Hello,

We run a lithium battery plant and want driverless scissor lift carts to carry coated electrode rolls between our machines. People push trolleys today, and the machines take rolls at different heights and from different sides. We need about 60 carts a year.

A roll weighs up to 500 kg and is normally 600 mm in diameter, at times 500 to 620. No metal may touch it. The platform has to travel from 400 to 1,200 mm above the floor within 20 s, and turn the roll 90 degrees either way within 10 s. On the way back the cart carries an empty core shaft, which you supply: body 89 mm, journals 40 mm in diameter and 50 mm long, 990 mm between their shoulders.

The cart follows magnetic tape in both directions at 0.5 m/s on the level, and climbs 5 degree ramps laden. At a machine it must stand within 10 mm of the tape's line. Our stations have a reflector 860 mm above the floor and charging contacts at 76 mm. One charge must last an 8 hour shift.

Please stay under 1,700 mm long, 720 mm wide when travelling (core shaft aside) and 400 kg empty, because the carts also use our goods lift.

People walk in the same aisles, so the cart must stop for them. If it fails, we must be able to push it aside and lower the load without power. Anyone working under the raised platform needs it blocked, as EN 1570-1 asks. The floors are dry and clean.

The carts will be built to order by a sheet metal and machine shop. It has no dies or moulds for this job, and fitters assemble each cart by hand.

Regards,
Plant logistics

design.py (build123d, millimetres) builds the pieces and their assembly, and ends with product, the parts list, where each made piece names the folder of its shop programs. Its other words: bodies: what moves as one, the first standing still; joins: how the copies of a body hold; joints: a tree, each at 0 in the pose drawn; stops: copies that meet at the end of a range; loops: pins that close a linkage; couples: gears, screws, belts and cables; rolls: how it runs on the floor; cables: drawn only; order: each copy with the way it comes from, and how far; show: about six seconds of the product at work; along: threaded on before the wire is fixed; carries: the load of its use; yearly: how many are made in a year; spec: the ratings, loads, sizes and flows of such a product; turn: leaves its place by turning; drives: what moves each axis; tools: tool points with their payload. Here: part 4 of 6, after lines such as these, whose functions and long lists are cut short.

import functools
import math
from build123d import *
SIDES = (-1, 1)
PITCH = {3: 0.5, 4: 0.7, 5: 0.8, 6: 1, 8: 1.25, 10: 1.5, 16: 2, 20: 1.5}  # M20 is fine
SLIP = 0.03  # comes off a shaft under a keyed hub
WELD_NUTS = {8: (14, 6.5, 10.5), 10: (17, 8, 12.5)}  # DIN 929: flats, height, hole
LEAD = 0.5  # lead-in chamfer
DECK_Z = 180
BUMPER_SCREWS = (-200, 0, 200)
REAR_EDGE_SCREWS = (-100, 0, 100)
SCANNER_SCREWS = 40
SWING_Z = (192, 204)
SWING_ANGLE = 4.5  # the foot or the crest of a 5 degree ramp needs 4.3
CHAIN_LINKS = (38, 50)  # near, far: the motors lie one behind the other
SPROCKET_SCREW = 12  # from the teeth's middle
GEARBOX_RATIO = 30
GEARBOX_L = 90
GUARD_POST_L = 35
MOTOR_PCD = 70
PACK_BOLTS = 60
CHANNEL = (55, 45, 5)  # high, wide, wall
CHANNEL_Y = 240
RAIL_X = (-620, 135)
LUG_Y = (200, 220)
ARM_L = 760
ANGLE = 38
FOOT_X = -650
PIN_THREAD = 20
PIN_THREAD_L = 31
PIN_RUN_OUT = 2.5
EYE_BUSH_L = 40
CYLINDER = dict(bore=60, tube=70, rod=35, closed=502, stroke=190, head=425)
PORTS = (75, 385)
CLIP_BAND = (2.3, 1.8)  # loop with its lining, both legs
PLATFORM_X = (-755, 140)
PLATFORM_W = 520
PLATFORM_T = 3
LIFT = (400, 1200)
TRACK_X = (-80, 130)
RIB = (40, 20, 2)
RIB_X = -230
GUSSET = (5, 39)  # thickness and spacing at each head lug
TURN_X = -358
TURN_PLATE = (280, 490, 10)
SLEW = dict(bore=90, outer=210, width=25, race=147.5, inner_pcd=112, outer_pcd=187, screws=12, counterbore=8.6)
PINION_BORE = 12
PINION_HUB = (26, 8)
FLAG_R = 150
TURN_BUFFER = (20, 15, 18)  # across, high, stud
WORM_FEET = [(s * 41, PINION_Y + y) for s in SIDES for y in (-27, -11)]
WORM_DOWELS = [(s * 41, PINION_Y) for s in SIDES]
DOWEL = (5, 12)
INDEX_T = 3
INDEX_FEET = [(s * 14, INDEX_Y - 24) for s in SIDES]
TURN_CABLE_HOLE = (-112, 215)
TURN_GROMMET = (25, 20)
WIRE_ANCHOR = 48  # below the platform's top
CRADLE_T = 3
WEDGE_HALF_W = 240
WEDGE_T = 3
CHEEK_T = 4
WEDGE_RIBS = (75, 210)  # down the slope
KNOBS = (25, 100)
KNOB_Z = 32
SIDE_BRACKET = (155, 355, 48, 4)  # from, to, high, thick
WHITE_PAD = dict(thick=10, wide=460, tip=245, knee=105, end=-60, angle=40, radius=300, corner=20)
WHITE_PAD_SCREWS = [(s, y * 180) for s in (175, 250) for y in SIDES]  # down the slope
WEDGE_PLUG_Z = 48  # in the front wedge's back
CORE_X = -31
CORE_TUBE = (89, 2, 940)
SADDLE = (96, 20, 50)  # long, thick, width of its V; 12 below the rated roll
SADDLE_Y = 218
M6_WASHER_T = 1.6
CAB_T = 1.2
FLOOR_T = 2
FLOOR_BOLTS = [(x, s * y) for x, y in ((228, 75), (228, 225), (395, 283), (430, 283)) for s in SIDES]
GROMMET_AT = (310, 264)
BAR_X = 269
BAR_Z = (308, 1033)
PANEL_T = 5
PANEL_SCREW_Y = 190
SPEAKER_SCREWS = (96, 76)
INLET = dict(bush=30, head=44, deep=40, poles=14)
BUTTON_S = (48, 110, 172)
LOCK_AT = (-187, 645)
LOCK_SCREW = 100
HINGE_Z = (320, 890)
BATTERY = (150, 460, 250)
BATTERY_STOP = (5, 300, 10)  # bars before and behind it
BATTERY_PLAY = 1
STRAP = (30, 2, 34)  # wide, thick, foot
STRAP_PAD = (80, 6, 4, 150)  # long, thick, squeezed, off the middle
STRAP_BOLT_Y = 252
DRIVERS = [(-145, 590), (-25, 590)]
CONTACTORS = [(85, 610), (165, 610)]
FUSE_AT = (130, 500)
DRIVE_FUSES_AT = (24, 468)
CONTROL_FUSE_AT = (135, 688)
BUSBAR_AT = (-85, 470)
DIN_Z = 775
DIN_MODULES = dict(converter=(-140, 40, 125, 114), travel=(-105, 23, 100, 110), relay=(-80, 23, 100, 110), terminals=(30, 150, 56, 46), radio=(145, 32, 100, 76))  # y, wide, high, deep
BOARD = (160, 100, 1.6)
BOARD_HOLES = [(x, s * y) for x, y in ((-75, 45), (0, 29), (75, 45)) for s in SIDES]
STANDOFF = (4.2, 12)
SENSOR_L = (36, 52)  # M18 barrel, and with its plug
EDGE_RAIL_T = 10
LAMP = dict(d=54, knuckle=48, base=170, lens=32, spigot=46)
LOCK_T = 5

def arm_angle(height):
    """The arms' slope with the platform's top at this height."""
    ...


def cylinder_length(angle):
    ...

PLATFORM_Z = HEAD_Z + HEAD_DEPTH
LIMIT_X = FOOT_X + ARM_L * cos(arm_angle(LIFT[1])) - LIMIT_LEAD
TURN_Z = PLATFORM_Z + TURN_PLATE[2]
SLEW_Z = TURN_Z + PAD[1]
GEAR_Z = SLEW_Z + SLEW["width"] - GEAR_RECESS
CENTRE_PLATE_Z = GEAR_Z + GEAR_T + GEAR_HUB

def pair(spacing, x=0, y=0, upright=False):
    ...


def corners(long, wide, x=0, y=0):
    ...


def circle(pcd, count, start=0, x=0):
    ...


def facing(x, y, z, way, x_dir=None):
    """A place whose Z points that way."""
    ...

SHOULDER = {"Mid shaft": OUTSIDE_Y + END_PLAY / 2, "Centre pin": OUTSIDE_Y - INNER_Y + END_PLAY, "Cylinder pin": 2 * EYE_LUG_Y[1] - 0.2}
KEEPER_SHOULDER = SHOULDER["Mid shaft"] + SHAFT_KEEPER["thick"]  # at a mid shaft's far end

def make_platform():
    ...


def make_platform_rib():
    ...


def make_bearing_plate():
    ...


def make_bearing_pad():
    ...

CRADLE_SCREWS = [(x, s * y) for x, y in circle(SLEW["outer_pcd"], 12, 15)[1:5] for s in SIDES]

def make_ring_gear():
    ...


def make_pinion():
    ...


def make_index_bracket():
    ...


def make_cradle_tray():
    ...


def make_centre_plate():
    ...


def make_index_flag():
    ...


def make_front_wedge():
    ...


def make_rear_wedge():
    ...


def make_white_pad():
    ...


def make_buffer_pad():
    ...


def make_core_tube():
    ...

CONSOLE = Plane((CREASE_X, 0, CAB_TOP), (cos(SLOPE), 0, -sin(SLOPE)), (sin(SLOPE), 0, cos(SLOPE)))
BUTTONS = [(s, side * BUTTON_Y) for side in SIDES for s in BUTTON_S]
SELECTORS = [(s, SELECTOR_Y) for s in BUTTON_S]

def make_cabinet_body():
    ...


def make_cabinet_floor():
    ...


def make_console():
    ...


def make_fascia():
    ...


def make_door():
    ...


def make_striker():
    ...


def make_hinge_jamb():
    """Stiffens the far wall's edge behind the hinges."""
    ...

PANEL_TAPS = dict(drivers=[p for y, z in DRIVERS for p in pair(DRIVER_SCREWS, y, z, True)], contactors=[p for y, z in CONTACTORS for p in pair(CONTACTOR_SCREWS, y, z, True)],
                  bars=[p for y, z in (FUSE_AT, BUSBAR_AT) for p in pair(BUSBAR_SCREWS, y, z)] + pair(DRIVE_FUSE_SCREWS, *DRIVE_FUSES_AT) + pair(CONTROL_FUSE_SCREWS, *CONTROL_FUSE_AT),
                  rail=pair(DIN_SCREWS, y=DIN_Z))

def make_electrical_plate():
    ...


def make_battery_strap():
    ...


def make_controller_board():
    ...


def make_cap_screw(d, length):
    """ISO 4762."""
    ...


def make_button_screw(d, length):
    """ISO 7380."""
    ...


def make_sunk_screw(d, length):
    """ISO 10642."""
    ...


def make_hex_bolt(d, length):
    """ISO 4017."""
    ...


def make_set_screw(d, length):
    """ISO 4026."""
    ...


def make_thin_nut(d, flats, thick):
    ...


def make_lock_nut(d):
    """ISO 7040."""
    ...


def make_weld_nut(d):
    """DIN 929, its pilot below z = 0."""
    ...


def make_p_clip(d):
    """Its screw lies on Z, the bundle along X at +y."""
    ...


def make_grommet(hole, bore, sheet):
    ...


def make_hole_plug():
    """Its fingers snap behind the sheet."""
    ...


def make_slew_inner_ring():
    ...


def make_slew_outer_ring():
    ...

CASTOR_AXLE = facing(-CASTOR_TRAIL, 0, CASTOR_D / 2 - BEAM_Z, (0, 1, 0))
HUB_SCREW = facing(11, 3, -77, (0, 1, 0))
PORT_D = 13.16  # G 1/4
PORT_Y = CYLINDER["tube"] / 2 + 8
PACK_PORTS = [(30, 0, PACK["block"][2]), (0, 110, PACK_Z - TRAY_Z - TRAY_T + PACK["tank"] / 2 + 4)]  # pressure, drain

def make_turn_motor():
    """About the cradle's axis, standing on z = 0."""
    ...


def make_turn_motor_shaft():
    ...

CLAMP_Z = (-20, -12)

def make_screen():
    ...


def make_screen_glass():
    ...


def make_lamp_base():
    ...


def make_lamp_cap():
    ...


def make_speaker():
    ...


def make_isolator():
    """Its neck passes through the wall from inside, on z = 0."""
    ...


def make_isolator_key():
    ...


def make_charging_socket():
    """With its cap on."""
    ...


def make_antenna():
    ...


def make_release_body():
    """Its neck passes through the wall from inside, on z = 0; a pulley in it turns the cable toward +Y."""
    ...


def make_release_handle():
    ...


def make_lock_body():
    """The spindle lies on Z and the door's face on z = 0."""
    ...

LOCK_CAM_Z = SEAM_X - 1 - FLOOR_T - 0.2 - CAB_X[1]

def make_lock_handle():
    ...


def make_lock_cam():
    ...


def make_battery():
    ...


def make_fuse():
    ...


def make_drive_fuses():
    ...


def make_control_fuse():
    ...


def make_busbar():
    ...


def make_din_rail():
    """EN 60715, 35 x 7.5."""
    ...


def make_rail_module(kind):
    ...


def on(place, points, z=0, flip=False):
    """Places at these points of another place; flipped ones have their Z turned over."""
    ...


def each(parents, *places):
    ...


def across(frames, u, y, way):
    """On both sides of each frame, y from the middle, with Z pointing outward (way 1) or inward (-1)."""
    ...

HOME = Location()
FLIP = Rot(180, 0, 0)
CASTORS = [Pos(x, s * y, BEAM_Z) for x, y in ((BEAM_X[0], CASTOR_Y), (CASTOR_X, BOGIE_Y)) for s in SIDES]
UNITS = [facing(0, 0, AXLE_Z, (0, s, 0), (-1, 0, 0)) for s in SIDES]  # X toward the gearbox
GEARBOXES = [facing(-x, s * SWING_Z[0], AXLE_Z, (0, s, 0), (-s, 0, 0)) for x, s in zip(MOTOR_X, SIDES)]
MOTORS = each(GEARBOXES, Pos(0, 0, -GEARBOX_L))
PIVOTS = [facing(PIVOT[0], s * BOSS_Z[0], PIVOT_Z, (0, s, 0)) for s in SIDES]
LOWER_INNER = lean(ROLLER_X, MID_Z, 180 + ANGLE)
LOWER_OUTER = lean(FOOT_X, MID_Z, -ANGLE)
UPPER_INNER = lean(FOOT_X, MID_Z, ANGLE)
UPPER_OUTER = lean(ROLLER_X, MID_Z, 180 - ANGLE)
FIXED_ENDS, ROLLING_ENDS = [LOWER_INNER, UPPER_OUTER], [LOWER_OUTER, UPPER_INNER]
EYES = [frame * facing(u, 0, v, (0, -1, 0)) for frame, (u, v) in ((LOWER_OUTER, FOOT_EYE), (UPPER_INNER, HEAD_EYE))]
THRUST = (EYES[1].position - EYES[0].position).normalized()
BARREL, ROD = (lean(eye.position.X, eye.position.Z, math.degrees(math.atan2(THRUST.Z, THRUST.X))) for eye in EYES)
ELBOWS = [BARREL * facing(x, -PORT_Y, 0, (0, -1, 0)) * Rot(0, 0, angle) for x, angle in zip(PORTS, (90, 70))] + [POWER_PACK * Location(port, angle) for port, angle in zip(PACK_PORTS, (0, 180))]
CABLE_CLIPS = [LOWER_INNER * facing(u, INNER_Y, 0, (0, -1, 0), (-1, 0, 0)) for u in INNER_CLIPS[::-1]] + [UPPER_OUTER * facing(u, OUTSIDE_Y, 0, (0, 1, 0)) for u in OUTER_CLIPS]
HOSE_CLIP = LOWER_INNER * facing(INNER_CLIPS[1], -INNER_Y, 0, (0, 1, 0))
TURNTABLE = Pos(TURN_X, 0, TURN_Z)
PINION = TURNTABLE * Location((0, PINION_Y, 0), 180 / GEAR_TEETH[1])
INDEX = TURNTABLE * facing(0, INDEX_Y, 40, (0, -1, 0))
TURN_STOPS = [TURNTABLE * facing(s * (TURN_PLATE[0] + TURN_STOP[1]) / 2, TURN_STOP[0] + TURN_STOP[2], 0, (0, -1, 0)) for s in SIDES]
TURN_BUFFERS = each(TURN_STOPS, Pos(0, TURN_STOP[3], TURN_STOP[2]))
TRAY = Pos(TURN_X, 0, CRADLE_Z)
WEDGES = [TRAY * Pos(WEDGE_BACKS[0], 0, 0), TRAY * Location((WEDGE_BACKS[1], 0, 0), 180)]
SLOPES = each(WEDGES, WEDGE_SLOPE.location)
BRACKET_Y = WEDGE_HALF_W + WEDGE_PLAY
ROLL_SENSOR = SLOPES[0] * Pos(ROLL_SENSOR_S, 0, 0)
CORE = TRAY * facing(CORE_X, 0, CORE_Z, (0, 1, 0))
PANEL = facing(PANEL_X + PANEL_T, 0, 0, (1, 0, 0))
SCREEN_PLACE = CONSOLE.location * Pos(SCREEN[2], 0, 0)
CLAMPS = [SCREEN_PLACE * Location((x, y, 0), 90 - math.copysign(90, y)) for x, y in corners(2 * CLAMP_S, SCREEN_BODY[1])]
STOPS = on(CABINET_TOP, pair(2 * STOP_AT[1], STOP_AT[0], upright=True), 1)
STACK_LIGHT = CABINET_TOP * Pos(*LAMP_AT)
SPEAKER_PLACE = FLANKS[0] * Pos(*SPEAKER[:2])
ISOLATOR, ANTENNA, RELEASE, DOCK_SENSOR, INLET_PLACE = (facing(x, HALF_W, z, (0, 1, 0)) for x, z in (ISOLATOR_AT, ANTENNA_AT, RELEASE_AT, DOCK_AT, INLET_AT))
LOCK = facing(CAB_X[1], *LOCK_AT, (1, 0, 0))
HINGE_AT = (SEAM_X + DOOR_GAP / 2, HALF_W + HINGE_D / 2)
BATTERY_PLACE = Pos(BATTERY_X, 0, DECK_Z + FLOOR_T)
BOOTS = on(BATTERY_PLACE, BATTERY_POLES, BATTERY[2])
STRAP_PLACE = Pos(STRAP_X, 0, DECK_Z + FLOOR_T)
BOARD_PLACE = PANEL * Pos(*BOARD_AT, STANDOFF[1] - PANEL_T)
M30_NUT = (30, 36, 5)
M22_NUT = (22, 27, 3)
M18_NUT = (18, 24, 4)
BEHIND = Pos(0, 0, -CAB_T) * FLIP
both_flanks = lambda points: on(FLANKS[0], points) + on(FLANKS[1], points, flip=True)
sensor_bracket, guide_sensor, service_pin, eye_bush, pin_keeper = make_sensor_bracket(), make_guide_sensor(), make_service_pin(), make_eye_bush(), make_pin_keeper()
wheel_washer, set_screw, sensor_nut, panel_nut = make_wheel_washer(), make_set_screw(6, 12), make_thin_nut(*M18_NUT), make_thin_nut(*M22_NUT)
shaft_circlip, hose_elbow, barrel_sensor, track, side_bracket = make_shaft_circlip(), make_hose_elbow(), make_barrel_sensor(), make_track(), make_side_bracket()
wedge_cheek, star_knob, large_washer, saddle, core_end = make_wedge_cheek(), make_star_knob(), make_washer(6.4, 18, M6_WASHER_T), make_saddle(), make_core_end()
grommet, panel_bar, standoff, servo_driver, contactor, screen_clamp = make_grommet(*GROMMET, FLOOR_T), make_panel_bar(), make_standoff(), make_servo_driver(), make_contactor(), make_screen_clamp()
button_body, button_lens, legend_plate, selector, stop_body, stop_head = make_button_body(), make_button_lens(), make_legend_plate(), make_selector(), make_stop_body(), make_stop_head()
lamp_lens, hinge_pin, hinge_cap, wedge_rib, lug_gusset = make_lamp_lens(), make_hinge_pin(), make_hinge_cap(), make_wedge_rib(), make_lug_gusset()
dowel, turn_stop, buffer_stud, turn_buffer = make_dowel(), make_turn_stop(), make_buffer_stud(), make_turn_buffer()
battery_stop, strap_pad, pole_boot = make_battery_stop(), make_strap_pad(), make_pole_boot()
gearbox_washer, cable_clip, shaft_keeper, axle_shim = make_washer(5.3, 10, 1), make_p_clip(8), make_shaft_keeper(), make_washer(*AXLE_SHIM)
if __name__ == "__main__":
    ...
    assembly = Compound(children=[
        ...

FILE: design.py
        *[p * eye_bush for p in each(EYES, Pos(0, 0, -EYE_BUSH_L / 2))],  # Eye bush
        *[p * hose_elbow for p in ELBOWS],  # Hose elbow
        *[p * cable_clip for p in CABLE_CLIPS],  # Cable clip
        HOSE_CLIP * make_p_clip(12),  # Hose clip-1
        *[p * make_button_screw(5, 8) for p in each([*CABLE_CLIPS, HOSE_CLIP], Pos(0, 0, CLIP_BAND[1]))],  # Clip screw

        Pos(sum(PLATFORM_X) / 2, 0, PLATFORM_Z) * make_platform(),  # Platform-1
        *[facing(TRACK_X[0], s * CHANNEL_Y, PLATFORM_Z - PLATFORM_T - CHANNEL[0] / 2, (0, -s, 0)) * track for s in SIDES],  # Track
        facing(RIB_X, 10 - PLATFORM_W / 2, PLATFORM_Z - PLATFORM_T - RIB[1] / 2, (0, 1, 0)) * make_platform_rib(),  # Platform rib-1
        *[facing(x, 0, PLATFORM_Z, (s, 0, 0), (0, s, 0)) * lug_gusset for s in SIDES for x, _ in pair(GUSSET[1], FOOT_X)],  # Lug gusset
        Pos(TURN_X, 0, PLATFORM_Z - PLATFORM_T) * Pos(*TURN_CABLE_HOLE) * make_grommet(*TURN_GROMMET, PLATFORM_T),  # Platform grommet-1
        facing(PLATFORM_X[1], 0, PLATFORM_Z - WIRE_ANCHOR, (1, 0, 0)) * make_cap_screw(4, 10),  # Wire anchor-1
        facing(PLATFORM_X[1] - PLATFORM_T, 0, PLATFORM_Z - WIRE_ANCHOR, (-1, 0, 0)) * make_lock_nut(4),  # Anchor nut-1
        Pos(TURN_X, 0, PLATFORM_Z) * make_bearing_plate(),  # Bearing plate-1
        *[p * turn_stop for p in TURN_STOPS],  # Turn stop
        *[p * buffer_stud for p in TURN_BUFFERS],  # Buffer stud
        *[p * turn_buffer for p in TURN_BUFFERS],  # Turn buffer
        *[p * dowel for p in on(TURNTABLE, WORM_DOWELS, 4 - DOWEL[1])],  # Motor dowel
        TURNTABLE * make_bearing_pad(),  # Bearing pad-1
        Pos(TURN_X, 0, SLEW_Z) * make_slew_inner_ring(),  # Slewing inner ring-1
        Pos(TURN_X, 0, SLEW_Z) * make_slew_outer_ring(),  # Slewing outer ring-1
        *[p * make_cap_screw(8, 50) for p in on(TURNTABLE, circle(SLEW["inner_pcd"], SLEW["screws"]), -TURN_PLATE[2], True)],  # Inner ring screw
        *[p * make_cap_screw(8, 25) for p in on(Pos(TURN_X, 0, SLEW_Z), circle(SLEW["outer_pcd"], SLEW["screws"]), SLEW["counterbore"], True)],  # Outer ring screw
        Pos(TURN_X, 0, GEAR_Z) * make_ring_gear(),  # Ring gear-1
        TURNTABLE * make_turn_motor(),  # Turn motor-1
        PINION * make_turn_motor_shaft(),  # Turn motor shaft-1
        PINION * Pos(0, 0, GEAR_Z - TURN_Z + LEAD) * make_pinion(),  # Pinion-1

        PINION * facing(0, (PINION_BORE - SLIP) / 2 + 6, GEAR_Z - TURN_Z + LEAD - PINION_HUB[1] / 2, (0, 1, 0)) * make_set_screw(4, 6),  # Pinion screw-1
        *[p * make_cap_screw(5, 12) for p in on(TURNTABLE, WORM_FEET, 4)],  # Turn motor screw
        TURNTABLE * make_index_bracket(),  # Index bracket-1
        *[p * make_cap_screw(5, 12) for p in on(TURNTABLE, INDEX_FEET, INDEX_T)],  # Index screw
        INDEX * Pos(0, 0, -23) * barrel_sensor,  # Index switch-1
        *[p * sensor_nut for p in each([INDEX], FLIP, Pos(0, 0, INDEX_T))],  # Index nut

        TRAY * make_cradle_tray(),  # Cradle tray-1
        Pos(TURN_X, 0, CENTRE_PLATE_Z) * make_centre_plate(),  # Centre plate-1
        facing(TURN_X, -FLAG_R, CENTRE_PLATE_Z, (0, -1, 0)) * make_index_flag(),  # Index flag-1
        *[TRAY * facing(x, y, 0, (0, -1, 0)) * side_bracket for x, _ in pair(sum(SIDE_BRACKET[:2])) for y in (-BRACKET_Y, BRACKET_Y + SIDE_BRACKET[3])],  # Side bracket
        *[p * make_sunk_screw(8, 20) for p in on(TRAY, CRADLE_SCREWS, -CRADLE_T)],  # Cradle screw
        WEDGES[0] * make_rear_wedge(),  # Rear wedge-1
        WEDGES[1] * make_front_wedge(),  # Front wedge-1
        *[p * wedge_cheek for p in each(WEDGES, *(facing(0, y, 0, (0, -1, 0)) for y in (CHEEK_T - WEDGE_HALF_W, WEDGE_HALF_W)))],  # Wedge cheek
        *[slope * facing(s, CHEEK_T - WEDGE_HALF_W, -WEDGE_T - RIB[1] / 2, (0, 1, 0)) * wedge_rib for slope in SLOPES for s in WEDGE_RIBS],  # Wedge rib
        *[p * make_weld_nut(10) for p in each(WEDGES, *(facing(x, s * (WEDGE_HALF_W - CHEEK_T), KNOB_Z, (0, -s, 0)) for s in SIDES for x in KNOBS))],  # Cheek nut
        *[p * star_knob for p in each(WEDGES, *(facing(x, s * (BRACKET_Y + SIDE_BRACKET[3]), KNOB_Z, (0, s, 0)) for s in SIDES for x in KNOBS))],  # Star knob
        WEDGES[1] * make_white_pad(),  # White pad-1
        *[p * make_sunk_screw(5, 20) for p in on(SLOPES[1], WHITE_PAD_SCREWS, WHITE_PAD["thick"])],  # Pad screw
        *[p * make_lock_nut(5) for p in on(SLOPES[1], WHITE_PAD_SCREWS, -WEDGE_T, True)],  # Pad nut
        SLOPES[0] * make_buffer_pad(),  # Buffer pad-1
        ROLL_SENSOR * Pos(0, 0, 8) * FLIP * barrel_sensor,  # Photoelectric switch-1
        *[p * sensor_nut for p in each([ROLL_SENSOR], HOME, Pos(0, 0, -WEDGE_T) * FLIP) + each([DOCK_SENSOR], HOME, BEHIND)],  # Sensor nut
        WEDGES[1] * facing(0, 0, WEDGE_PLUG_Z, (-1, 0, 0)) * make_hole_plug(),  # Hole plug-1
        *[TRAY * facing(CORE_X, s * SADDLE_Y + SADDLE[1] / 2, 0, (0, -1, 0)) * saddle for s in SIDES],  # Saddle
        CORE * Pos(0, 0, -CORE_TUBE[2] / 2) * make_core_tube(),  # Core tube-1
        *[CORE * turn * Pos(0, 0, CORE_TUBE[2] / 2) * core_end for turn in (FLIP, HOME)],  # Core end

        HOME * make_cabinet_body(),  # Cabinet body-1
        Pos(0, 0, DECK_Z) * make_cabinet_floor(),  # Cabinet floor-1
        *[p * battery_stop for p in on(BATTERY_PLACE, pair(BATTERY[0] + 2 * BATTERY_PLAY + BATTERY_STOP[0]))],  # Battery stop
        HOME * make_console(),  # Console-1
        HOME * make_fascia(),  # Fascia-1
        Pos(0, 0, LOCK_AT[1]) * make_striker(),  # Striker-1
        HOME * make_hinge_jamb(),  # Hinge jamb-1
        *[p * large_washer for p in on(HOME, FLOOR_BOLTS, DECK_Z + FLOOR_T)],  # Floor washer
        *[p * make_hex_bolt(6, 10) for p in on(HOME, FLOOR_BOLTS, DECK_Z + FLOOR_T + M6_WASHER_T)],  # Floor bolt
        *[p * grommet for p in on(HOME, pair(2 * GROMMET_AT[1], GROMMET_AT[0], upright=True), DECK_Z)],  # Grommet
        *[facing(BAR_X, 0, z, (0, 1, 0)) * panel_bar for z in BAR_Z],  # Panel bar
        *[p * make_button_screw(5, 12) for p in both_flanks([(BAR_X, z) for z in BAR_Z])],  # Bar screw
        PANEL * Pos(0, 0, -PANEL_T) * make_electrical_plate(),  # Electrical plate-1
        *[p * make_button_screw(5, 16) for z in BAR_Z for p in on(PANEL, pair(2 * PANEL_SCREW_Y, y=z))],  # Plate screw
        *[p * servo_driver for p in on(PANEL, DRIVERS)],  # Servo driver
        *[p * contactor for p in on(PANEL, CONTACTORS)],  # Contactor
        PANEL * Pos(*FUSE_AT) * make_fuse(),  # Fuse-1
        PANEL * Pos(*DRIVE_FUSES_AT) * make_drive_fuses(),  # Drive fuses-1
        PANEL * Pos(*CONTROL_FUSE_AT) * make_control_fuse(),  # Control fuse-1
        PANEL * Pos(*BUSBAR_AT) * make_busbar(),  # Busbar-1
        *[p * make_cap_screw(4, 10) for p in on(PANEL, PANEL_TAPS["drivers"] + PANEL_TAPS["contactors"] + PANEL_TAPS["bars"], 4)],  # Device screw
        PANEL * Pos(0, DIN_Z) * make_din_rail(),  # Mounting rail-1
        *[p * make_button_screw(4, 6) for p in on(PANEL, PANEL_TAPS["rail"], 1)],  # Rail screw
        PANEL * Pos(DIN_MODULES["converter"][0], DIN_Z) * make_rail_module("converter"),  # Converter-1
        PANEL * Pos(DIN_MODULES["relay"][0], DIN_Z) * make_rail_module("relay"),  # Safety relay-1
        PANEL * Pos(DIN_MODULES["travel"][0], DIN_Z) * make_rail_module("travel"),  # Travel relay-1
        PANEL * Pos(DIN_MODULES["terminals"][0], DIN_Z) * make_rail_module("terminals"),  # Terminal row-1
        PANEL * Pos(DIN_MODULES["radio"][0], DIN_Z) * make_rail_module("radio"),  # Radio-1
        *[p * standoff for p in on(BOARD_PLACE, BOARD_HOLES, -STANDOFF[1])],  # Standoff
        BOARD_PLACE * make_controller_board(),  # Controller board-1
        *[p * make_cap_screw(3, 8) for p in on(BOARD_PLACE, BOARD_HOLES, BOARD[2])],  # Board screw
        BATTERY_PLACE * make_battery(),  # Battery-1
        *[p * pole_boot for p in BOOTS],  # Pole boot
        STRAP_PLACE * make_battery_strap(),  # Battery strap-1
        *[p * strap_pad for p in on(STRAP_PLACE, pair(2 * STRAP_PAD[3], upright=True), BATTERY[2] + STRAP_PAD[2] - STRAP_PAD[1])],  # Strap pad
        *[p * make_hex_bolt(6, 10) for p in on(STRAP_PLACE, pair(2 * STRAP_BOLT_Y, upright=True), STRAP[1])],  # Strap bolt
        SCREEN_PLACE * make_screen(),  # Touch screen-1
        SCREEN_PLACE * make_screen_glass(),  # Screen glass-1
        *[p * screen_clamp for p in CLAMPS],  # Screen clamp
        *[p * make_cap_screw(4, 25) for p in each(CLAMPS, Pos(0, 8, -CAB_T - 25) * FLIP)],  # Clamp screw
        *[p * legend_plate for p in on(CONSOLE.location, BUTTONS) + each(STOPS, Pos(0, 0, -1))],  # Legend plate
        *[p * button_body for p in on(CONSOLE.location, BUTTONS, 1)],  # Push button
        *[p * button_lens for p in on(CONSOLE.location, [b for b in BUTTONS if b[0] != BUTTON_S[1]], 1)],  # Green lens
        *[p * button_lens for p in on(CONSOLE.location, [b for b in BUTTONS if b[0] == BUTTON_S[1]], 1)],  # Orange lens
        CONSOLE.location * Pos(*SELECTORS[2]) * selector,  # Selector switch-1
        *[p * selector for p in on(CONSOLE.location, SELECTORS[:2])],  # Hold switch
        *[p * stop_body for p in STOPS],  # Stop button
        *[p * stop_head for p in STOPS],  # Stop head
        STACK_LIGHT * make_lamp_base(),  # Stack light-1
        STACK_LIGHT * Pos(0, 0, LAMP["base"]) * lamp_lens,  # Green lamp-1
        STACK_LIGHT * Pos(0, 0, LAMP["base"] + LAMP["lens"]) * lamp_lens,  # Amber lamp-1
        STACK_LIGHT * Pos(0, 0, LAMP["base"] + 2 * LAMP["lens"]) * lamp_lens,  # Red lamp-1
        STACK_LIGHT * Pos(0, 0, LAMP["base"] + 3 * LAMP["lens"]) * make_lamp_cap(),  # Lamp cap-1
        ANTENNA * make_antenna(),  # Antenna-1
        ISOLATOR * make_isolator(),  # Isolator-1
        ISOLATOR * make_isolator_key(),  # Isolator key-1
        RELEASE * make_release_body(),  # Release body-1
        RELEASE * make_release_handle(),  # Release handle-1
        DOCK_SENSOR * Pos(0, 0, 8) * FLIP * barrel_sensor,  # Dock switch-1
        INLET_PLACE * make_charging_socket(),  # Charging socket-1
        INLET_PLACE * BEHIND * make_thin_nut(*M30_NUT),  # Socket nut-1
        *[p * panel_nut for p in each([*on(CONSOLE.location, BUTTONS + SELECTORS), *each(STOPS, Pos(0, 0, -1)), STACK_LIGHT, ANTENNA, LOCK], BEHIND) + [ISOLATOR, RELEASE]],  # Panel nut
        SPEAKER_PLACE * make_speaker(),  # Speaker-1
        *[p * make_button_screw(4, 6) for p in on(SPEAKER_PLACE, corners(*SPEAKER_SCREWS), -CAB_T, True)],  # Speaker screw
        HOME * make_door(),  # Door-1
        *[Pos(*HINGE_AT, z) * Rot(0, 180, 0) * hinge_pin for z in HINGE_Z],  # Hinge pin
        *[Pos(*HINGE_AT, z) * hinge_cap for z in HINGE_Z],  # Hinge cap
        LOCK * make_lock_body(),  # Lock body-1
        LOCK * make_lock_handle(),  # Lock handle-1
        LOCK * make_lock_cam(),  # Lock cam-1
        LOCK * Pos(0, -LOCK_SCREW) * BEHIND * make_button_screw(5, 6),  # Lock screw-1
        LOCK * Pos(0, 0, LOCK_CAM_Z - 3) * FLIP * make_hex_bolt(6, 10),  # Cam bolt-1
    ])


# ---------------------------------------------------------------- Product

def copies(name, *numbers):
    return [f"{name}-{k}" for k in numbers]


def span(name, first, last):
    return copies(name, *range(first, last + 1))


def ones(*names):
    return [f"{name}-1" for name in names]


def xyz(vector):
    return [round(v, 4) for v in vector]


def at(place, x=0, y=0, z=0):
    return xyz((place * Pos(x, y, z)).position)


def way(place, x=0, y=0, z=1):
    return xyz((place * Pos(x, y, z)).position - place.position)


def thread(d, start, end, male=False, pitch=None):
    return {"male": male, "d": d, "pitch": pitch or PITCH[d], "from": xyz(start), "to": xyz(end)}


def taps(d, points, z0, z1):
    return [thread(d, (x, y, z0), (x, y, z1)) for x, y in points]


def bush_thread(z0, z1):
    return [thread(22, (0, 0, z0), (0, 0, z1), True, 1.5)]


def unit(name, material, finish, grams, threads=None, **more):
    return {"bought": name, "material": material, "finish": finish, "grams": grams, **({"threads": threads} if threads else {}), **more}


WHITE, GREY, ORANGE, BLACK, YELLOW = "#eef0f2 paint", "#2b2e33 paint", "#f28418 paint", "#0d0e0f paint", "#ecd21a paint"
S235, S355, DC01, ALLOY = "mild steel S235", "structural steel S355", "steel DC01", "alloy steel 42CrMo4"
MADE = [
    (S235, WHITE, ["Deck", "Long tube", "Castor beam", "Sensor beam", "Nut strip", "Pivot hanger", "Pack tray", "Rear plate", "Rear gusset", "Skin rail", "Side plate", "Battery stop"]),
    (DC01, WHITE, ["Near skin", "Far skin", "Cabinet body", "Cabinet floor", "Console", "Fascia", "Striker", "Hinge jamb", "Door"]),
    (DC01, GREY, ["Nose wall", "Nose top"]),
    (S235, ORANGE, ["Rear base plate", "Front base plate", "Near rail", "Far rail", "Pivot lug", "Near ear", "Far ear", "End bar", "End cap", "Track", "Platform rib", "Lug gusset", "Limit bracket", "Turn stop"]),
    (S355, ORANGE, ["Platform", "Bearing plate"]),
    (S355, BLACK, ["Inner arm", "Outer arm", "Mid tube", "Inner end tube", "Outer end tube", "Foot beam", "Head beam", "Foot lug", "Head lug"]),
    (S235, BLACK, ["Swing arm", "Long swing arm", "Castor pad", "Pivot boss", "Pin keeper", "Rear carrier", "Carrier web"]),
    (S355, YELLOW, ["Cradle tray", "Centre plate", "Rear wedge", "Front wedge"]),
    (S235, YELLOW, ["Index flag", "Side bracket", "Wedge cheek", "Wedge rib"]),
    (ALLOY, "blackened steel", ["Wheel shaft", "Mid shaft", "Centre pin", "Cylinder pin", "End axle", "Roller", "Service pin"]),
    (S355, "blackened steel", ["Shaft keeper"]),
    ("steel C45", "blackened steel", ["Hub housing", "Ring gear", "Pinion"]),
    (S235, "blackened steel", ["Bearing spacer", "Sprocket spacer", "Short spacer", "Long spacer", "Bearing pad", "Wheel washer"]),
    ("galvanised steel DX51D", "zinc steel", ["Battery strap"]),
    ("aluminium 5052-H32", "aluminium", ["Electrical plate", "Sensor bracket", "Index bracket"]),
    ("aluminium 5052-H32", BLACK, ["Chain guard", "Long chain guard"]),
    ("aluminium 6061-T6", "aluminium", ["Bumper carrier", "Panel bar"]),
    ("aluminium 6061-T6", "black anodised aluminium", ["Core end"]),
    ("stainless steel 304", "chrome", ["Core tube"]),
    ("foam", "black rubber", ["Strap pad"]),
    ("rubber", "#c9b27c rubber", ["Saddle"]),
    ("PP", "#f1f2e4 plastic", ["White pad"]),
    ("rubber", "black rubber", ["Buffer pad"]),
    ("FR4", "green", ["Controller board"]),
]
# Every screw in a tapped hole of the chassis, drive units, lift and turntable goes in with medium thread-locking compound, which is no piece here
BLACK_SCREWS = {"Skin screw": "ISO7380 M5x8", "Nose screw": "ISO7380 M5x8", "Bar screw": "ISO7380 M5x12", "Base bolt": "ISO4762 M8x30", "End bar bolt": "ISO4762 M8x16", "Clip screw": "ISO7380 M5x8", "Keeper screw": "ISO4762 M8x20"}
FASTENERS = {
    "Nose bolt": "ISO7380 M5x8", "Bumper screw": "ISO4762 M6x30", "Castor bolt": "ISO4017 M8x16", "Bracket screw": "ISO4762 M4x10", "Guide screw": "ISO4762 M4x25",
    "Scanner screw": "ISO10642 M4x12", "Junction screw": "ISO4762 M4x10", "Charging screw": "ISO10642 M5x12", "Pack bolt": "ISO4017 M10x20",
    "Pivot washer": "ISO7089 M16", "Pivot nut": "ISO7040 M16", "Housing screw": "ISO4762 M6x20", "Wheel bolt": "ISO4017 M10x25", "Gearbox screw": "ISO4017 M5x30",
    "Gearbox washer": "ISO7089 M5", "Gearbox nut": "ISO7040 M5", "Guard screw": "ISO7380 M5x8", "Anchor nut": "ISO10511 M4", "Pad nut": "ISO7040 M5",
    "Motor screw": "ISO4762 M5x20", "Set screw": "ISO4026 M6x12", "Pinion screw": "ISO4026 M4x6", "Encoder screw": "ISO4762 M3x8", "Pin washer": "ISO7089 M20", "Lock nut": "ISO10511 M20x1.5", "Hub screw": "ISO4762 M4x12",
    "Inner ring screw": "ISO4762 M8x50", "Outer ring screw": "ISO4762 M8x25", "Turn motor screw": "ISO4762 M5x12", "Index screw": "ISO4762 M5x12", "Cradle screw": "ISO10642 M8x20",
    "Pad screw": "ISO10642 M5x20", "Motor dowel": "ISO2338 5x12", "Floor bolt": "ISO4017 M6x10", "Plate screw": "ISO7380 M5x16",
    "Device screw": "ISO4762 M4x10", "Rail screw": "ISO7380 M4x6", "Standoff": "STANDOFF M3x12", "Board screw": "ISO4762 M3x8", "Strap bolt": "ISO4017 M6x10",
    "Clamp screw": "ISO4762 M4x25", "Speaker screw": "ISO7380 M4x6", "Lock screw": "ISO7380 M5x6", "Cam bolt": "ISO4017 M6x10", "Wire anchor": "ISO4762 M4x10",
    "Carrier bolt": "ISO4017 M8x16", "Rear edge screw": "ISO4762 M6x12", "Reader screw": "ISO4762 M4x10", "Lanyard screw": "ISO4762 M4x10",
    "Bearing outer ring": "BEARING 6205", "Bearing inner ring": "BEARING 6205",
}

CASTOR = "heavy swivel castor, top plate 100 x 85, 100 x 40 polyurethane, 400 kg"
WHEEL = "drive wheel 160 x 50, polyurethane on cast iron, bore 25, keyway 8, 500 kg"
GEARBOX = f"planetary gearbox 60, {GEARBOX_RATIO}:1, 44 N m, 1500 N radial, square flange, keyed shaft 14, clamping input hub"
MOTOR = "servo motor 24 V 400 W, 1.27 N m, 3000 rpm, with spring brake and encoder"
POWER_UNIT = "hydraulic power pack 24 V 800 W, 2.3 l/min, 180 bar, 1 l tank, with start solenoid, relief, check and lowering valves, cable release"
RAM = "hydraulic cylinder 60/35 x 190, cross tubes bored 34, 180 bar, with hose-burst valve"
SLEWING_RING = "bolted crossed roller bearing 90 x 210 x 25, static 76.8 kN"
WORM_MOTOR = "worm gear motor 24 V 60 W, 100:1, 12 N m, self-locking, with encoder and CAN driver"
EDGE = "safety edge 540 mm on an aluminium rail, two channels"
BOWED_EDGE = "safety edge 570 mm on a bent aluminium rail, two channels"
STUD_BUFFER = "conical rubber stop buffer 20 x 15 on an M6 x 18 stud"
PULL_HANDLE = "remote release with spring-returned T handle, angled outlet and 1.6 m of sheathed cable"
CHARGING = "charging connector 24 V 60 A, two poles"
CHARGING_SOCKET = "panel charging socket 24 V 50 A, two shrouded poles, with cap and M30x1.5 nut"
TOUCH_SCREEN = "touch screen display 10.4 inch, 24 V 8 W, RS-485, with four clamps"
BUTTON = "lit push button 22 mm, 24 V, 1 NO"
STOP = "mushroom stop button 22 mm, twist release, 24 V, 2 NC"
LIGHT = "LED stack light 24 V 3 W, three tiers, folding base"
MAIN_SWITCH = "rotary battery isolator 200 A with push-on key"
DOOR_HINGE = "weld-on flag hinge 12 x 60, lift-off, 30 kg a pair"
DOOR_LOCK = "cabinet handle lock 30 x 150, quarter turn with detent"
LINED = "mild steel strip with sintered bronze and PTFE lining"
M18 = [thread(18, (0, 0, 0), (0, 0, SENSOR_L[0]), True, 1)]
SENSOR_NUT = unit("thin panel nut M18x1, hexagon 24, 4 thick, brass", "brass", "nickel", 8.7, [thread(18, (0, 0, 0), (0, 0, M18_NUT[2]), pitch=1)])
PROXIMITY = unit("inductive proximity switch M18, 24 V, PNP, 8 mm, with M12 plug", "brass", "nickel", 55, M18)
END_BUSH = unit("wrapped composite bush 20 x 23 x 20", LINED, "tin-plated steel", 15.2)
LARGE_WASHER = unit("large or penny washer ISO7093 M6, 18 x 1.6, zinc steel", "mild steel", "zinc steel", 2.8)
weld_nut = lambda d, finish, grams: unit(f"hexagon weld nut DIN 929 M{d}", "mild steel", finish, grams, taps(d, [(0, 0)], -1, WELD_NUTS[d][1]))
port = lambda start, end: thread(PORT_D, start, end, pitch=1.337)
BOUGHT = {
    "Deck nut": weld_nut(8, WHITE, 6),
    "Carrier nut": weld_nut(8, WHITE, 6),
    "Cheek nut": weld_nut(10, YELLOW, 11),
    "Castor plate": unit(CASTOR, "zinc steel", "zinc steel", 420),
    "Castor fork": unit(CASTOR, "zinc steel", "zinc steel", 520),
    "Castor wheel": unit(CASTOR, "polyurethane", "#7a2a22 rubber", 700),
    "Edge rail": unit(EDGE, "aluminium", "black anodised aluminium", 240, taps(6, [(y, 0) for y in BUMPER_SCREWS], 0, EDGE_RAIL_T)),
    "Safety edge": unit(EDGE, "rubber EPDM", "black rubber", 220),
    "Rear edge rail": unit(BOWED_EDGE, "aluminium", "black anodised aluminium", 250, taps(6, [(y, 0) for y in REAR_EDGE_SCREWS], 0, EDGE_RAIL_T)),
    "Rear safety edge": unit(BOWED_EDGE, "rubber EPDM", "black rubber", 240),
    "Station reader": unit("RFID reader for floor tags, 24 V 2 W, 60 mm range, CAN, with M12 plug", "PBT", "#d9b81c plastic", 110),
    "Guide sensor": unit("magnetic guide sensor, 16 points, 24 V 2 W, CAN", "aluminium", "black anodised aluminium", 220),
    "Scanner": unit("laser scanner 24 V 4 W, 270 degrees, slow and stop zones, input that selects short zones, relay stop contact", "PC", "black plastic", 150, taps(4, pair(SCANNER_SCREWS, upright=True), 0, -9)),
    "Junction box": unit("sensor junction box 24 V, seven M12 sockets, with plugs", "PBT", "#d9b81c plastic", 210),
    "Charging block": unit(CHARGING, "PA6", "#14281f plastic", 80),
    "Charging contact": unit(CHARGING, "copper", "#5d6b5c paint", 35),
    "Pump block": unit(POWER_UNIT, "aluminium", "#a39a62 paint", 2300, taps(10, pair(PACK_BOLTS), 0, 20) + [port(PACK_PORTS[0], Vector(PACK_PORTS[0]) - (0, 0, 14))]),
    "Pump motor": unit(POWER_UNIT, "steel", BLACK, 4100),
    "Oil tank": unit(POWER_UNIT, "HDPE", "#d8d2c8 plastic", 1100, [port(PACK_PORTS[1], Vector(PACK_PORTS[1]) - (0, 0, 14))]),
    "Hose elbow": unit("hydraulic elbow G 1/4 with crimped DN6 hose end, 400 bar", "zinc steel", "zinc steel", 95, [thread(PORT_D, (0, 0, 0), (0, 0, -10), True, 1.337)]),
    "Swing bush": unit("wrapped composite bush 20 x 23 x 25", LINED, "tin-plated steel", 19),
    "Shoulder screw": unit("shoulder screw 20 x 80, M16, ISO 7379, 12.9", "alloy steel 12.9", "blackened steel", 297, [thread(16, (0, 0, -4.8), (0, 0, -22), True)]),
    "Bore circlip": unit("bore circlip DIN 472 52 x 2, groove 55 x 2.15", "spring steel", "blackened spring steel", 8.8, flexible=True),
    "Wheel key": unit("parallel key DIN6885 A 8 x 7 x 56, steel C45", "steel C45", "bright steel", 23.5),
    "Lock washer": unit("spring lock washer M10, DIN 127 B, 10.2 x 18.1 x 2.2", "zinc steel", "zinc steel", 2.6),
    "Guard post": unit(f"male-female hexagon standoff M5 x {GUARD_POST_L} + 8, 8 across flats, brass", "brass", "nickel", 16, [thread(5, (0, 0, 0), (0, 0, -8), True), *taps(5, [(0, 0)], GUARD_POST_L, GUARD_POST_L - 10)]),
    "Wheel sprocket": unit("sprocket 08B-1, 24 teeth, bore 25, keyway 8", "steel C45", "steel", 730),
    "Motor sprocket": unit("sprocket 08B-1, 15 teeth, bore 14, keyway 5", "steel C45", "steel", 370, [thread(6, (22.5, 0, SPROCKET_SCREW), (9.3, 0, SPROCKET_SCREW))]),
    "Chain": unit(f"roller chain 08B-1, simplex, {CHAIN_LINKS[0]} pitches", "steel", "steel", 340),
    "Long chain": unit(f"roller chain 08B-1, simplex, {CHAIN_LINKS[1]} pitches", "steel", "steel", 445),
    "Wheel centre": unit(WHEEL, "cast iron", BLACK, 1925),
    "Tyre": unit(WHEEL, "polyurethane", "#3a1714 rubber", 280),
    "Gearbox": unit(GEARBOX, "steel", "aluminium", 750, taps(5, circle(MOTOR_PCD, 4, 45), -GEARBOX_L, 13 - GEARBOX_L)),
    "Gearbox output": unit(GEARBOX, "steel", "steel", 330),
    "Gearbox input": unit(GEARBOX, "steel", "steel", 120, [thread(4, at(HUB_SCREW, z=-3.6), at(HUB_SCREW, z=-15))]),
    "Drive motor": unit(MOTOR, "aluminium", BLACK, 1450),
    "Motor rotor": unit(MOTOR, "steel", "steel", 400),
    "Lug bush": END_BUSH,
    "Roller bush": END_BUSH,
    "Flanged bush": unit("flanged composite bush 30 x 34 x 16, flange 42", LINED, "tin-plated steel", 31),
    "Eye bush": unit("wrapped composite bush 30 x 34 x 40", LINED, "tin-plated steel", 60),
    "Axle circlip": unit("shaft circlip DIN 471 20 x 1.2, groove 19 x 1.3", "spring steel", "blackened spring steel", 1.3, flexible=True),
    "Axle shim": unit("shim ring 20 x 28 x 2, steel, DIN 988", "steel strip, cold rolled", "steel", 4.7),
    "Cylinder barrel": unit(RAM, "steel", BLACK, 5500, [port((x, -PORT_Y, 0), (x, 12 - PORT_Y, 0)) for x in PORTS]),
    "Cylinder rod": unit(RAM, "steel, hard chromed", "chrome", 4700),
    "Cable clip": unit("rubber-lined cable clamp, DIN 3016 form 1, 8 mm, M5", "zinc steel", "black rubber", 5.8),
    "Hose clip": unit("rubber-lined cable clamp, DIN 3016 form 1, 12 mm, M5", "zinc steel", "black rubber", 7.2),
    "Height encoder": unit("draw-wire encoder 1000 mm, 24 V, CAN", "aluminium", "black anodised aluminium", 180),
    "Limit switch": PROXIMITY,
    "Index switch": PROXIMITY,
    "Photoelectric switch": unit("photoelectric switch M18, 24 V, PNP, diffuse, with M12 plug", "PBT", "black plastic", 30, M18),
    "Dock switch": unit("photoelectric switch M18, 24 V, PNP, polarised retro-reflective, with M12 plug", "PBT", "black plastic", 30, M18),
    "Limit nut": SENSOR_NUT,
    "Index nut": SENSOR_NUT,
    "Sensor nut": SENSOR_NUT,
    "Slewing inner ring": unit(SLEWING_RING, "bearing steel", "ground steel", 1859, taps(8, circle(SLEW["inner_pcd"], SLEW["screws"]), 0, SLEW["width"])),
    "Slewing outer ring": unit(SLEWING_RING, "bearing steel", "ground steel", 3041),
    "Turn motor": unit(WORM_MOTOR, "aluminium", "aluminium", 1200),
    "Turn motor shaft": unit(WORM_MOTOR, "steel", "steel", 200),
    "Buffer stud": unit(STUD_BUFFER, "zinc steel", "zinc steel", 6.4, [thread(6, (0, 0, 0), (0, 0, -TURN_BUFFER[2]), True)]),
    "Turn buffer": unit(STUD_BUFFER, "rubber", "black rubber", 4.3),
    "Star knob": unit("star knob 50, M10x20 stud, DIN 6336", "pa6, glass-filled, on a steel stud", "black plastic", 58, [thread(10, (0, 0, 0), (0, 0, -20), True)]),
    "Hole plug": unit("hole plug 20 mm, domed head 24, panel 0.8 to 3.2", "pa66", "black plastic", 1.2),
    "Floor washer": LARGE_WASHER,
    "Rear grommet": unit("rubber grommet for a 12 mm hole, bore 6, 3 mm sheet", "rubber", "black rubber", 1, flexible=True),
    "Nose grommet": unit("rubber grommet for a 12 mm hole, bore 6, 2 mm sheet", "rubber", "black rubber", 1, flexible=True),
    "Grommet": unit("rubber grommet for a 50 mm hole, 50 x 40, 2 mm panel", "rubber", "black rubber", 9, flexible=True),
    "Platform grommet": unit("rubber grommet for a 25 mm hole, bore 20, 3 mm sheet", "rubber", "black rubber", 4, flexible=True),
    "Battery": unit("lithium iron phosphate battery 24 V 100 Ah, 150 A, with management board, protection and thermistors", "steel", "#23456e paint", 24000),
    "Pole boot": unit("rubber terminal cover for a 24 mm battery pole", "rubber", "black rubber", 7),
    "Servo driver": unit("servo driver 24 V, 25 A, 60 A peak, CAN, with brake output and safe torque off", "aluminium", "black anodised aluminium", 620),
    "Contactor": unit("DC contactor 200 A, coil 24 V 2 W", "PA6", "black plastic", 430),
    "Fuse": unit("bolt-down fuse 100 A 32 V in its holder", "PA6", "black plastic", 120),
    "Drive fuses": unit("two bolt-down fuses 40 A 32 V in a holder with a common feed", "PA6", "black plastic", 90),
    "Control fuse": unit("bolt-down fuse 20 A 32 V in its holder", "PA6", "black plastic", 35),
    "Busbar": unit("minus busbar 150 A, five studs", "PA6", "black plastic", 170),
    "Mounting rail": unit("mounting rail EN 60715 35 x 7.5, 380 long", "zinc steel", "zinc steel", 130),
    "Converter": unit("DC converter 18 to 36 V in, 24 V 10 A out, for a mounting rail", "aluminium", "aluminium", 760),
    "Safety relay": unit("safety relay 24 V, two channels, three contacts, monitored manual reset", "PA6", "yellow plastic", 190),
    "Travel relay": unit("safety relay 24 V for two safety edges and a stop loop, two channels, automatic reset, override input, a signal output for each edge", "PA6", "yellow plastic", 190),
    "Terminal row": unit("row of 24 two-tier rail terminals with 5 A and 10 A fuses and two 3 A diodes", "PA6", "grey plastic", 340),
    "Radio": unit("Wi-Fi serial client 24 V 3 W, for a mounting rail", "PC", "#30343a plastic", 210),
    "Touch screen": unit(TOUCH_SCREEN, "ABS", "#17191c plastic", 900),
    "Screen glass": unit(TOUCH_SCREEN, "glass", "#2d3442 plastic", 90),
    "Screen clamp": unit(TOUCH_SCREEN, "zinc steel", "zinc steel", 12, taps(4, [(0, 8)], *CLAMP_Z)),
    "Legend plate": unit("legend plate for a 22 mm control", "ABS", "black plastic", 1),
    "Push button": unit(BUTTON, "zinc", "chrome", 45, bush_thread(0, -18)),
    "Green lens": unit(BUTTON, "PC", "#46c98a plastic", 4),
    "Orange lens": unit(BUTTON, "PC", "#e2672a plastic", 4),
    "Selector switch": unit("selector switch 22 mm, 24 V, two positions", "PA6", "black plastic", 40, bush_thread(0, -18)),
    "Hold switch": unit("selector switch 22 mm, 24 V 3 A, spring return, 2 NO", "PA6", "black plastic", 40, bush_thread(0, -18)),
    "Stop button": unit(STOP, "PA6", "black plastic", 42, bush_thread(0, -18)),
    "Stop head": unit(STOP, "PA6", "#b5202a plastic", 14),
    "Stack light": unit(LIGHT, "ABS", "white plastic", 190, bush_thread(0, -14)),
    "Green lamp": unit(LIGHT, "PC", "#7df0b4 plastic", 35),
    "Amber lamp": unit(LIGHT, "PC", "#c98a1e plastic", 35),
    "Red lamp": unit(LIGHT, "PC", "#a32a22 plastic", 35),
    "Lamp cap": unit(LIGHT, "ABS", "white plastic", 10),
    "Antenna": unit("puck antenna 2.4 GHz", "ABS", "black plastic", 45, bush_thread(0, -12)),
    "Isolator": unit(MAIN_SWITCH, "PA6", "black plastic", 190, bush_thread(-CAB_T, 10)),
    "Isolator key": unit(MAIN_SWITCH, "PA6", "red plastic", 15),
    "Release body": unit(PULL_HANDLE, "PA6", "black plastic", 190, bush_thread(-CAB_T, 10)),
    "Release handle": unit(PULL_HANDLE, "PA6", "red plastic", 25),
    "Charging socket": unit(CHARGING_SOCKET, "PA6", "black plastic", 75, [thread(INLET["bush"], (0, 0, 0), (0, 0, -20), True, 1.5)]),
    "Socket nut": unit(CHARGING_SOCKET, "brass", "nickel", 18, [thread(INLET["bush"], (0, 0, 0), (0, 0, M30_NUT[2]), pitch=1.5)]),
    "Panel nut": unit("thin panel nut M22x1.5, hexagon 27, 3 thick, brass", "brass", "nickel", 7, [thread(22, (0, 0, 0), (0, 0, M22_NUT[2]), pitch=1.5)]),
    "Speaker": unit("voice and melody alarm 24 V 5 W, with brass M4 inserts", "ABS", "#d6cdb8 plastic", 230, taps(4, corners(*SPEAKER_SCREWS), 0, 6)),
    "Hinge pin": unit(DOOR_HINGE, S235, WHITE, 32),
    "Hinge cap": unit(DOOR_HINGE, S235, WHITE, 19),
    "Lock body": unit(DOOR_LOCK, "zinc", BLACK, 190, bush_thread(0, -18) + taps(5, [(0, -LOCK_SCREW)], 0, LOCK_T)),
    "Lock handle": unit(DOOR_LOCK, "zinc", BLACK, 170, taps(6, [(0, 0)], LOCK_CAM_Z - 2.8, LOCK_CAM_Z + 10)),
    "Lock cam": unit(DOOR_LOCK, "zinc steel", "zinc steel", 40),
}
PIECES = {
    **{name: {"folder": name.lower().replace(" ", "_"), "material": material, "finish": finish} for material, finish, names in MADE for name in names},
    **{name: {"bought": size, "finish": "blackened steel"} for name, size in BLACK_SCREWS.items()},
    **{name: {"bought": size} for name, size in FASTENERS.items()},
    **BOUGHT,
}
PIECES["Far rail"]["threads"] = [thread(18, (LIMIT_X - RAIL_X[0], 0, 0), (LIMIT_X - RAIL_X[0], 0, CHANNEL[2]), pitch=1)]
for name, z in SHOULDER.items():
    PIECES[name]["threads"] = [thread(PIN_THREAD, (0, 0, z + PIN_RUN_OUT), (0, 0, z + PIN_THREAD_L), True)]
PIECES["Mid shaft"]["threads"].append(thread(PIN_THREAD, (0, 0, -KEEPER_SHOULDER - PIN_RUN_OUT), (0, 0, -KEEPER_SHOULDER - PIN_THREAD_L), True))

ABOVE, BELOW, FRONT, REAR, NEAR, FAR = [0, 0, 1], [0, 0, -1], [1, 0, 0], [-1, 0, 0], [0, -1, 0], [0, 1, 0]
OUTWARD = {1: NEAR, 2: FAR}
INWARD = {1: FAR, 2: NEAR}
SIDE_NAMES = {1: "near", 2: "far"}
HANDED = {1: ones("Swing arm", "Chain", "Chain guard"), 2: ones("Long swing arm", "Long chain", "Long chain guard")}
BODIES, JOINS, JOINTS, STOP_LIST, COUPLES, DRIVES = {"frame": []}, [], [], [], [], []


def join(kind, first, *others):
    JOINS.extend([other, first, kind] for other in others)


def hinge(name, parent, place, axis=FAR, moves=None, **more):
    JOINTS.append({"name": name, "type": "hinge", "on": parent, "moves": moves or name, "at": at(place), "axis": axis, **more})


def put(names, source=None, travel=None, **more):
    step = {"put": [names] if isinstance(names, str) else names, **more}
    return {**step, "from": source, "travel": travel} if source else step


def group(name, *steps):
    return {"group": name, "steps": list(steps)}


def sides(name, near, far, travel):
    """Two steps that bring copies in from the two sides."""
    return [put(copies(name, *near), NEAR, travel), put(copies(name, *far), FAR, travel)]


# Chassis, castors and drive units
join("weld", "Deck-1", *span("Long tube", 1, 2), *ones("Castor beam", "Sensor beam", "Rear plate"), *span("Pivot hanger", 1, 4), *span("Skin rail", 1, 2), *span("Side plate", 1, 2))
join("weld", "Pack tray-1", *span("Long tube", 1, 2))
join("weld", "Nose wall-1", "Nose top-1")
join("press", "Pump block-1", "Pump motor-1")  # sold bolted together, the motor on its pilot
join("weld", "Deck-1", *span("Deck nut", 1, 8))
join("weld", "Rear plate-1", *span("Carrier nut", 1, 2))
join("weld", "Castor beam-1", *span("Nut strip", 1, 4))
for name in ones("Rear plate", "Deck", "Castor beam"):
    join("weld", name, *span("Rear gusset", 1, 2))
join("weld", "Rear carrier-1", "Carrier web-1")
for k, (place, carrier) in enumerate(zip(CASTORS, ("frame", "frame", "near swing", "far swing")), 1):
    BODIES[f"castor {k}"], BODIES[f"castor wheel {k}"] = copies("Castor fork", k), copies("Castor wheel", k)
    hinge(f"castor {k}", carrier, place, ABOVE)
    hinge(f"castor wheel {k}", f"castor {k}", place * CASTOR_AXLE)

for k, side in SIDE_NAMES.items():
    own, two, four = (lambda *names: [f"{name}-{k}" for name in names]), (2 * k - 1, 2 * k), (4 * k - 3, 4 * k)
    (arm_copy, chain_copy, _), (boss, shaft) = HANDED[k], own("Pivot boss", "Wheel shaft")
    join("weld", f"Long tube-{k}", "Castor beam-1", f"Pivot hanger-{two[0]}")
    join("weld", arm_copy, boss, *own("Castor pad"))
    join("press", boss, *copies("Swing bush", *two))
    join("press", shaft, *copies("Bearing inner ring", *two))
    join("clamp", *own("Gearbox input", "Motor rotor"))
    BODIES[f"{side} swing"] = [*HANDED[k], *own("Pivot boss", "Castor pad", "Hub housing", "Bore circlip", "Gearbox", "Drive motor"), f"Castor plate-{k + 2}", *span("Castor bolt", 4 * k + 5, 4 * k + 8),
                               *(c for name in ("Swing bush", "Bearing outer ring", "Guard post", "Guard screw") for c in copies(name, *two)),
                               *(c for name in ("Housing screw", "Gearbox screw", "Gearbox washer", "Gearbox nut", "Motor screw") for c in span(name, *four))]
    BODIES[f"{side} wheel"] = [*own("Wheel shaft", "Bearing spacer", "Sprocket spacer", "Wheel key", "Wheel sprocket", "Wheel centre", "Tyre", "Wheel washer", "Lock washer", "Wheel bolt"), *copies("Bearing inner ring", *two)]
    BODIES[f"{side} sprocket"] = own("Gearbox output", "Motor sprocket", "Set screw")
    BODIES[f"{side} rotor"] = own("Motor rotor", "Gearbox input", "Hub screw")
    hinge(f"{side} swing", "frame", PIVOTS[k - 1] * Pos(0, 0, 30), range=[-SWING_ANGLE, SWING_ANGLE])
    hinge(f"{side} wheel", f"{side} swing", UNITS[k - 1] * Pos(0, 0, SWING_Z[0]))
    hinge(f"{side} sprocket", f"{side} swing", GEARBOXES[k - 1])
    hinge(f"{side} rotor", f"{side} swing", MOTORS[k - 1])
    STOP_LIST += [{"joint": f"{side} swing", "at": SWING_ANGLE, "between": [arm_copy, f"Long tube-{k}"]}, {"joint": f"{side} swing", "at": -SWING_ANGLE, "between": [f"Castor pad-{k}", "Deck-1"]}]
    COUPLES += [{"follows": f"{side} sprocket", "drive": f"{side} wheel", "between": own("Motor sprocket", "Wheel sprocket"), "belt": chain_copy},
                {"follows": f"{side} rotor", "drive": f"{side} sprocket", "ratio": GEARBOX_RATIO, "between": own("Gearbox input", "Gearbox output"), "unit": True}]
    DRIVES.append({"joint": f"{side} wheel", "by": own("Drive motor", "Motor rotor"), "rated": 55, "peak": 110, "speed": 360, "brake": True})

# Lift
join("weld", "Rear base plate-1", *ones("Near rail", "Far rail", "Near ear", "Far ear"), *span("Pivot lug", 1, 2))
join("weld", "Front base plate-1", *ones("Near rail", "Far rail"))
join("weld", "Far rail-1", "Limit bracket-1")
join("weld", "End bar-1", *span("End cap", 1, 2))
join("rests", "End bar-1", *span("Service pin", 1, 2))
for k in range(1, 5):
    frame = (k + 1) // 2
    join("press", f"Pivot lug-{k}", f"Lug bush-{k}")
    join("press", f"Roller-{k}", f"Roller bush-{k}")
    join("press", f"Outer arm-{k}", f"Centre pin-{k}")
    join("press", f"Inner arm-{k}", *copies("Flanged bush", k + 2 * frame - 2, k + 2 * frame))
    join("weld", f"Inner arm-{k}", f"Mid tube-{frame}", f"Inner end tube-{frame}")
    BODIES[f"roller {k}"] = [f"Roller-{k}", f"Roller bush-{k}"]
join("weld", "Foot beam-1", *span("Outer arm", 1, 2), *span("Foot lug", 1, 2))
join("weld", "Outer end tube-1", *span("Outer arm", 3, 4))
join("weld", "Head beam-1", *span("Inner arm", 3, 4), *span("Head lug", 1, 2))
JOINS += [["Pin keeper-1", "Foot lug-2", "weld"], ["Pin keeper-2", "Head lug-2", "weld"], ["Eye bush-1", "Cylinder barrel-1", "press"], ["Eye bush-2", "Cylinder rod-1", "press"]]
nuts = lambda *numbers: copies("Pin washer", *numbers) + copies("Lock nut", *numbers)
axle = lambda k: [f"End axle-{k}", *span("Axle shim", 2 * k - 1, 2 * k), *span("Axle circlip", 2 * k - 1, 2 * k)]
inner_frame = lambda k: [*span("Inner arm", 2 * k - 1, 2 * k), f"Mid tube-{k}", f"Inner end tube-{k}", *span("Flanged bush", 4 * k - 3, 4 * k), *span("Long spacer", 2 * k - 1, 2 * k)]
outer_frame = lambda k: [*(c for name in ("Outer arm", "Centre pin", "Short spacer") for c in span(name, 2 * k - 1, 2 * k)), f"Mid shaft-{k}", f"Shaft keeper-{k}", f"Keeper screw-{k}", *nuts(2 * k - 1, 2 * k, 2 * k + 3, 2 * k + 4)]
BODIES["lower inner"] = inner_frame(1) + axle(1) + ["Hose clip-1", *span("Cable clip", 1, 2), *copies("Clip screw", 1, 2, 5)]
BODIES["lower outer"] = outer_frame(1) + axle(3) + ["Foot beam-1", *span("Foot lug", 1, 2), "Pin keeper-1", "Cylinder pin-1", *nuts(9)]
BODIES["upper inner"] = inner_frame(2) + axle(4) + ["Head beam-1", *span("Head lug", 1, 2), "Pin keeper-2", "Cylinder pin-2", *nuts(10)]
BODIES["upper outer"] = outer_frame(2) + axle(2) + ["Outer end tube-1", *span("Cable clip", 3, 4), *span("Clip screw", 3, 4)]
BODIES["barrel"] = ["Cylinder barrel-1", "Eye bush-1", *span("Hose elbow", 1, 2)]
BODIES["rod"] = ["Cylinder rod-1", "Eye bush-2"]
STROKE = [round(cylinder_length(arm_angle(height)) - cylinder_length(ANGLE), 2) for height in LIFT]
hinge("foot pivot", "frame", LOWER_INNER * Pos(ARM_L, 0, 0), moves="lower inner")
hinge("lower centre", "lower inner", LOWER_INNER * Pos(ARM_L / 2, 0, 0), moves="lower outer")
hinge("rear middle", "lower outer", LOWER_OUTER, moves="upper inner")
hinge("front middle", "lower inner", LOWER_INNER, moves="upper outer")
hinge("head pivot", "upper outer", UPPER_OUTER * Pos(ARM_L, 0, 0), moves="platform")
hinge("cylinder foot", "lower outer", BARREL, moves="barrel")
JOINTS.append({"name": "lift", "type": "slide", "on": "barrel", "moves": "rod", "at": at(BARREL, CYLINDER["head"]), "axis": xyz(THRUST), "range": STROKE})
STOP_LIST.append({"joint": "lift", "at": STROKE[0], "between": copies("Inner arm", 3, 1)})  # all eight arms land on their pads, which unloads the cylinder
for k, place in enumerate(across(ROLLING_ENDS, ARM_L, sum(LUG_Y) / 2, 1), 1):
    hinge(f"roller {k}", "lower outer" if k < 3 else "upper inner", place)
LOOPS = [{"between": ["upper inner", "upper outer"], "at": at(UPPER_INNER, ARM_L / 2), "axis": FAR},
         {"between": ["rod", "upper inner"], "at": at(ROD), "axis": FAR},
         {"between": ["frame", "roller 1"], "type": "slot", "along": FRONT, "at": at(LOWER_OUTER, ARM_L, -sum(LUG_Y) / 2), "axis": FAR},
         {"between": ["platform", "roller 3"], "type": "slot", "along": FRONT, "at": at(UPPER_INNER, ARM_L, -sum(LUG_Y) / 2), "axis": FAR}]
# The power pack drives the cylinder up, 160 bar rated and 180 at the relief valve; the load lowers it. Its "brake" is the check valve
DRIVES.append({"joint": "lift", "by": ones("Cylinder barrel", "Cylinder rod"), "rated": 45000, "peak": 50900, "speed": 12.5, "brake": True})

# Platform, turntable and cradle
join("weld", "Platform-1", *span("Track", 1, 2), *span("Pivot lug", 3, 4), *span("Lug gusset", 1, 4), *ones("Platform rib", "Bearing plate"), *span("Turn stop", 1, 2))
join("weld", "Bearing plate-1", *span("Turn stop", 1, 2))
join("press", "Bearing plate-1", *span("Motor dowel", 1, 2))
join("weld", "Pivot lug-3", *span("Lug gusset", 1, 2))
join("weld", "Pivot lug-4", *span("Lug gusset", 3, 4))
join("weld", "Cradle tray-1", "Centre plate-1", *span("Side bracket", 1, 4))
join("weld", "Centre plate-1", "Index flag-1")
for name, first in (("Rear wedge-1", 1), ("Front wedge-1", 3)):
    join("weld", name, *span("Wedge cheek", first, first + 1), *span("Wedge rib", first, first + 1))
    for rib_copy in span("Wedge rib", first, first + 1):
        join("weld", rib_copy, *span("Wedge cheek", first, first + 1))
for k in range(1, 5):
    join("weld", f"Wedge cheek-{k}", *span("Cheek nut", 2 * k - 1, 2 * k))
join("glue", "Rear wedge-1", "Buffer pad-1")
join("snap", "Front wedge-1", "Hole plug-1")
join("glue", "Cradle tray-1", *span("Saddle", 1, 2))
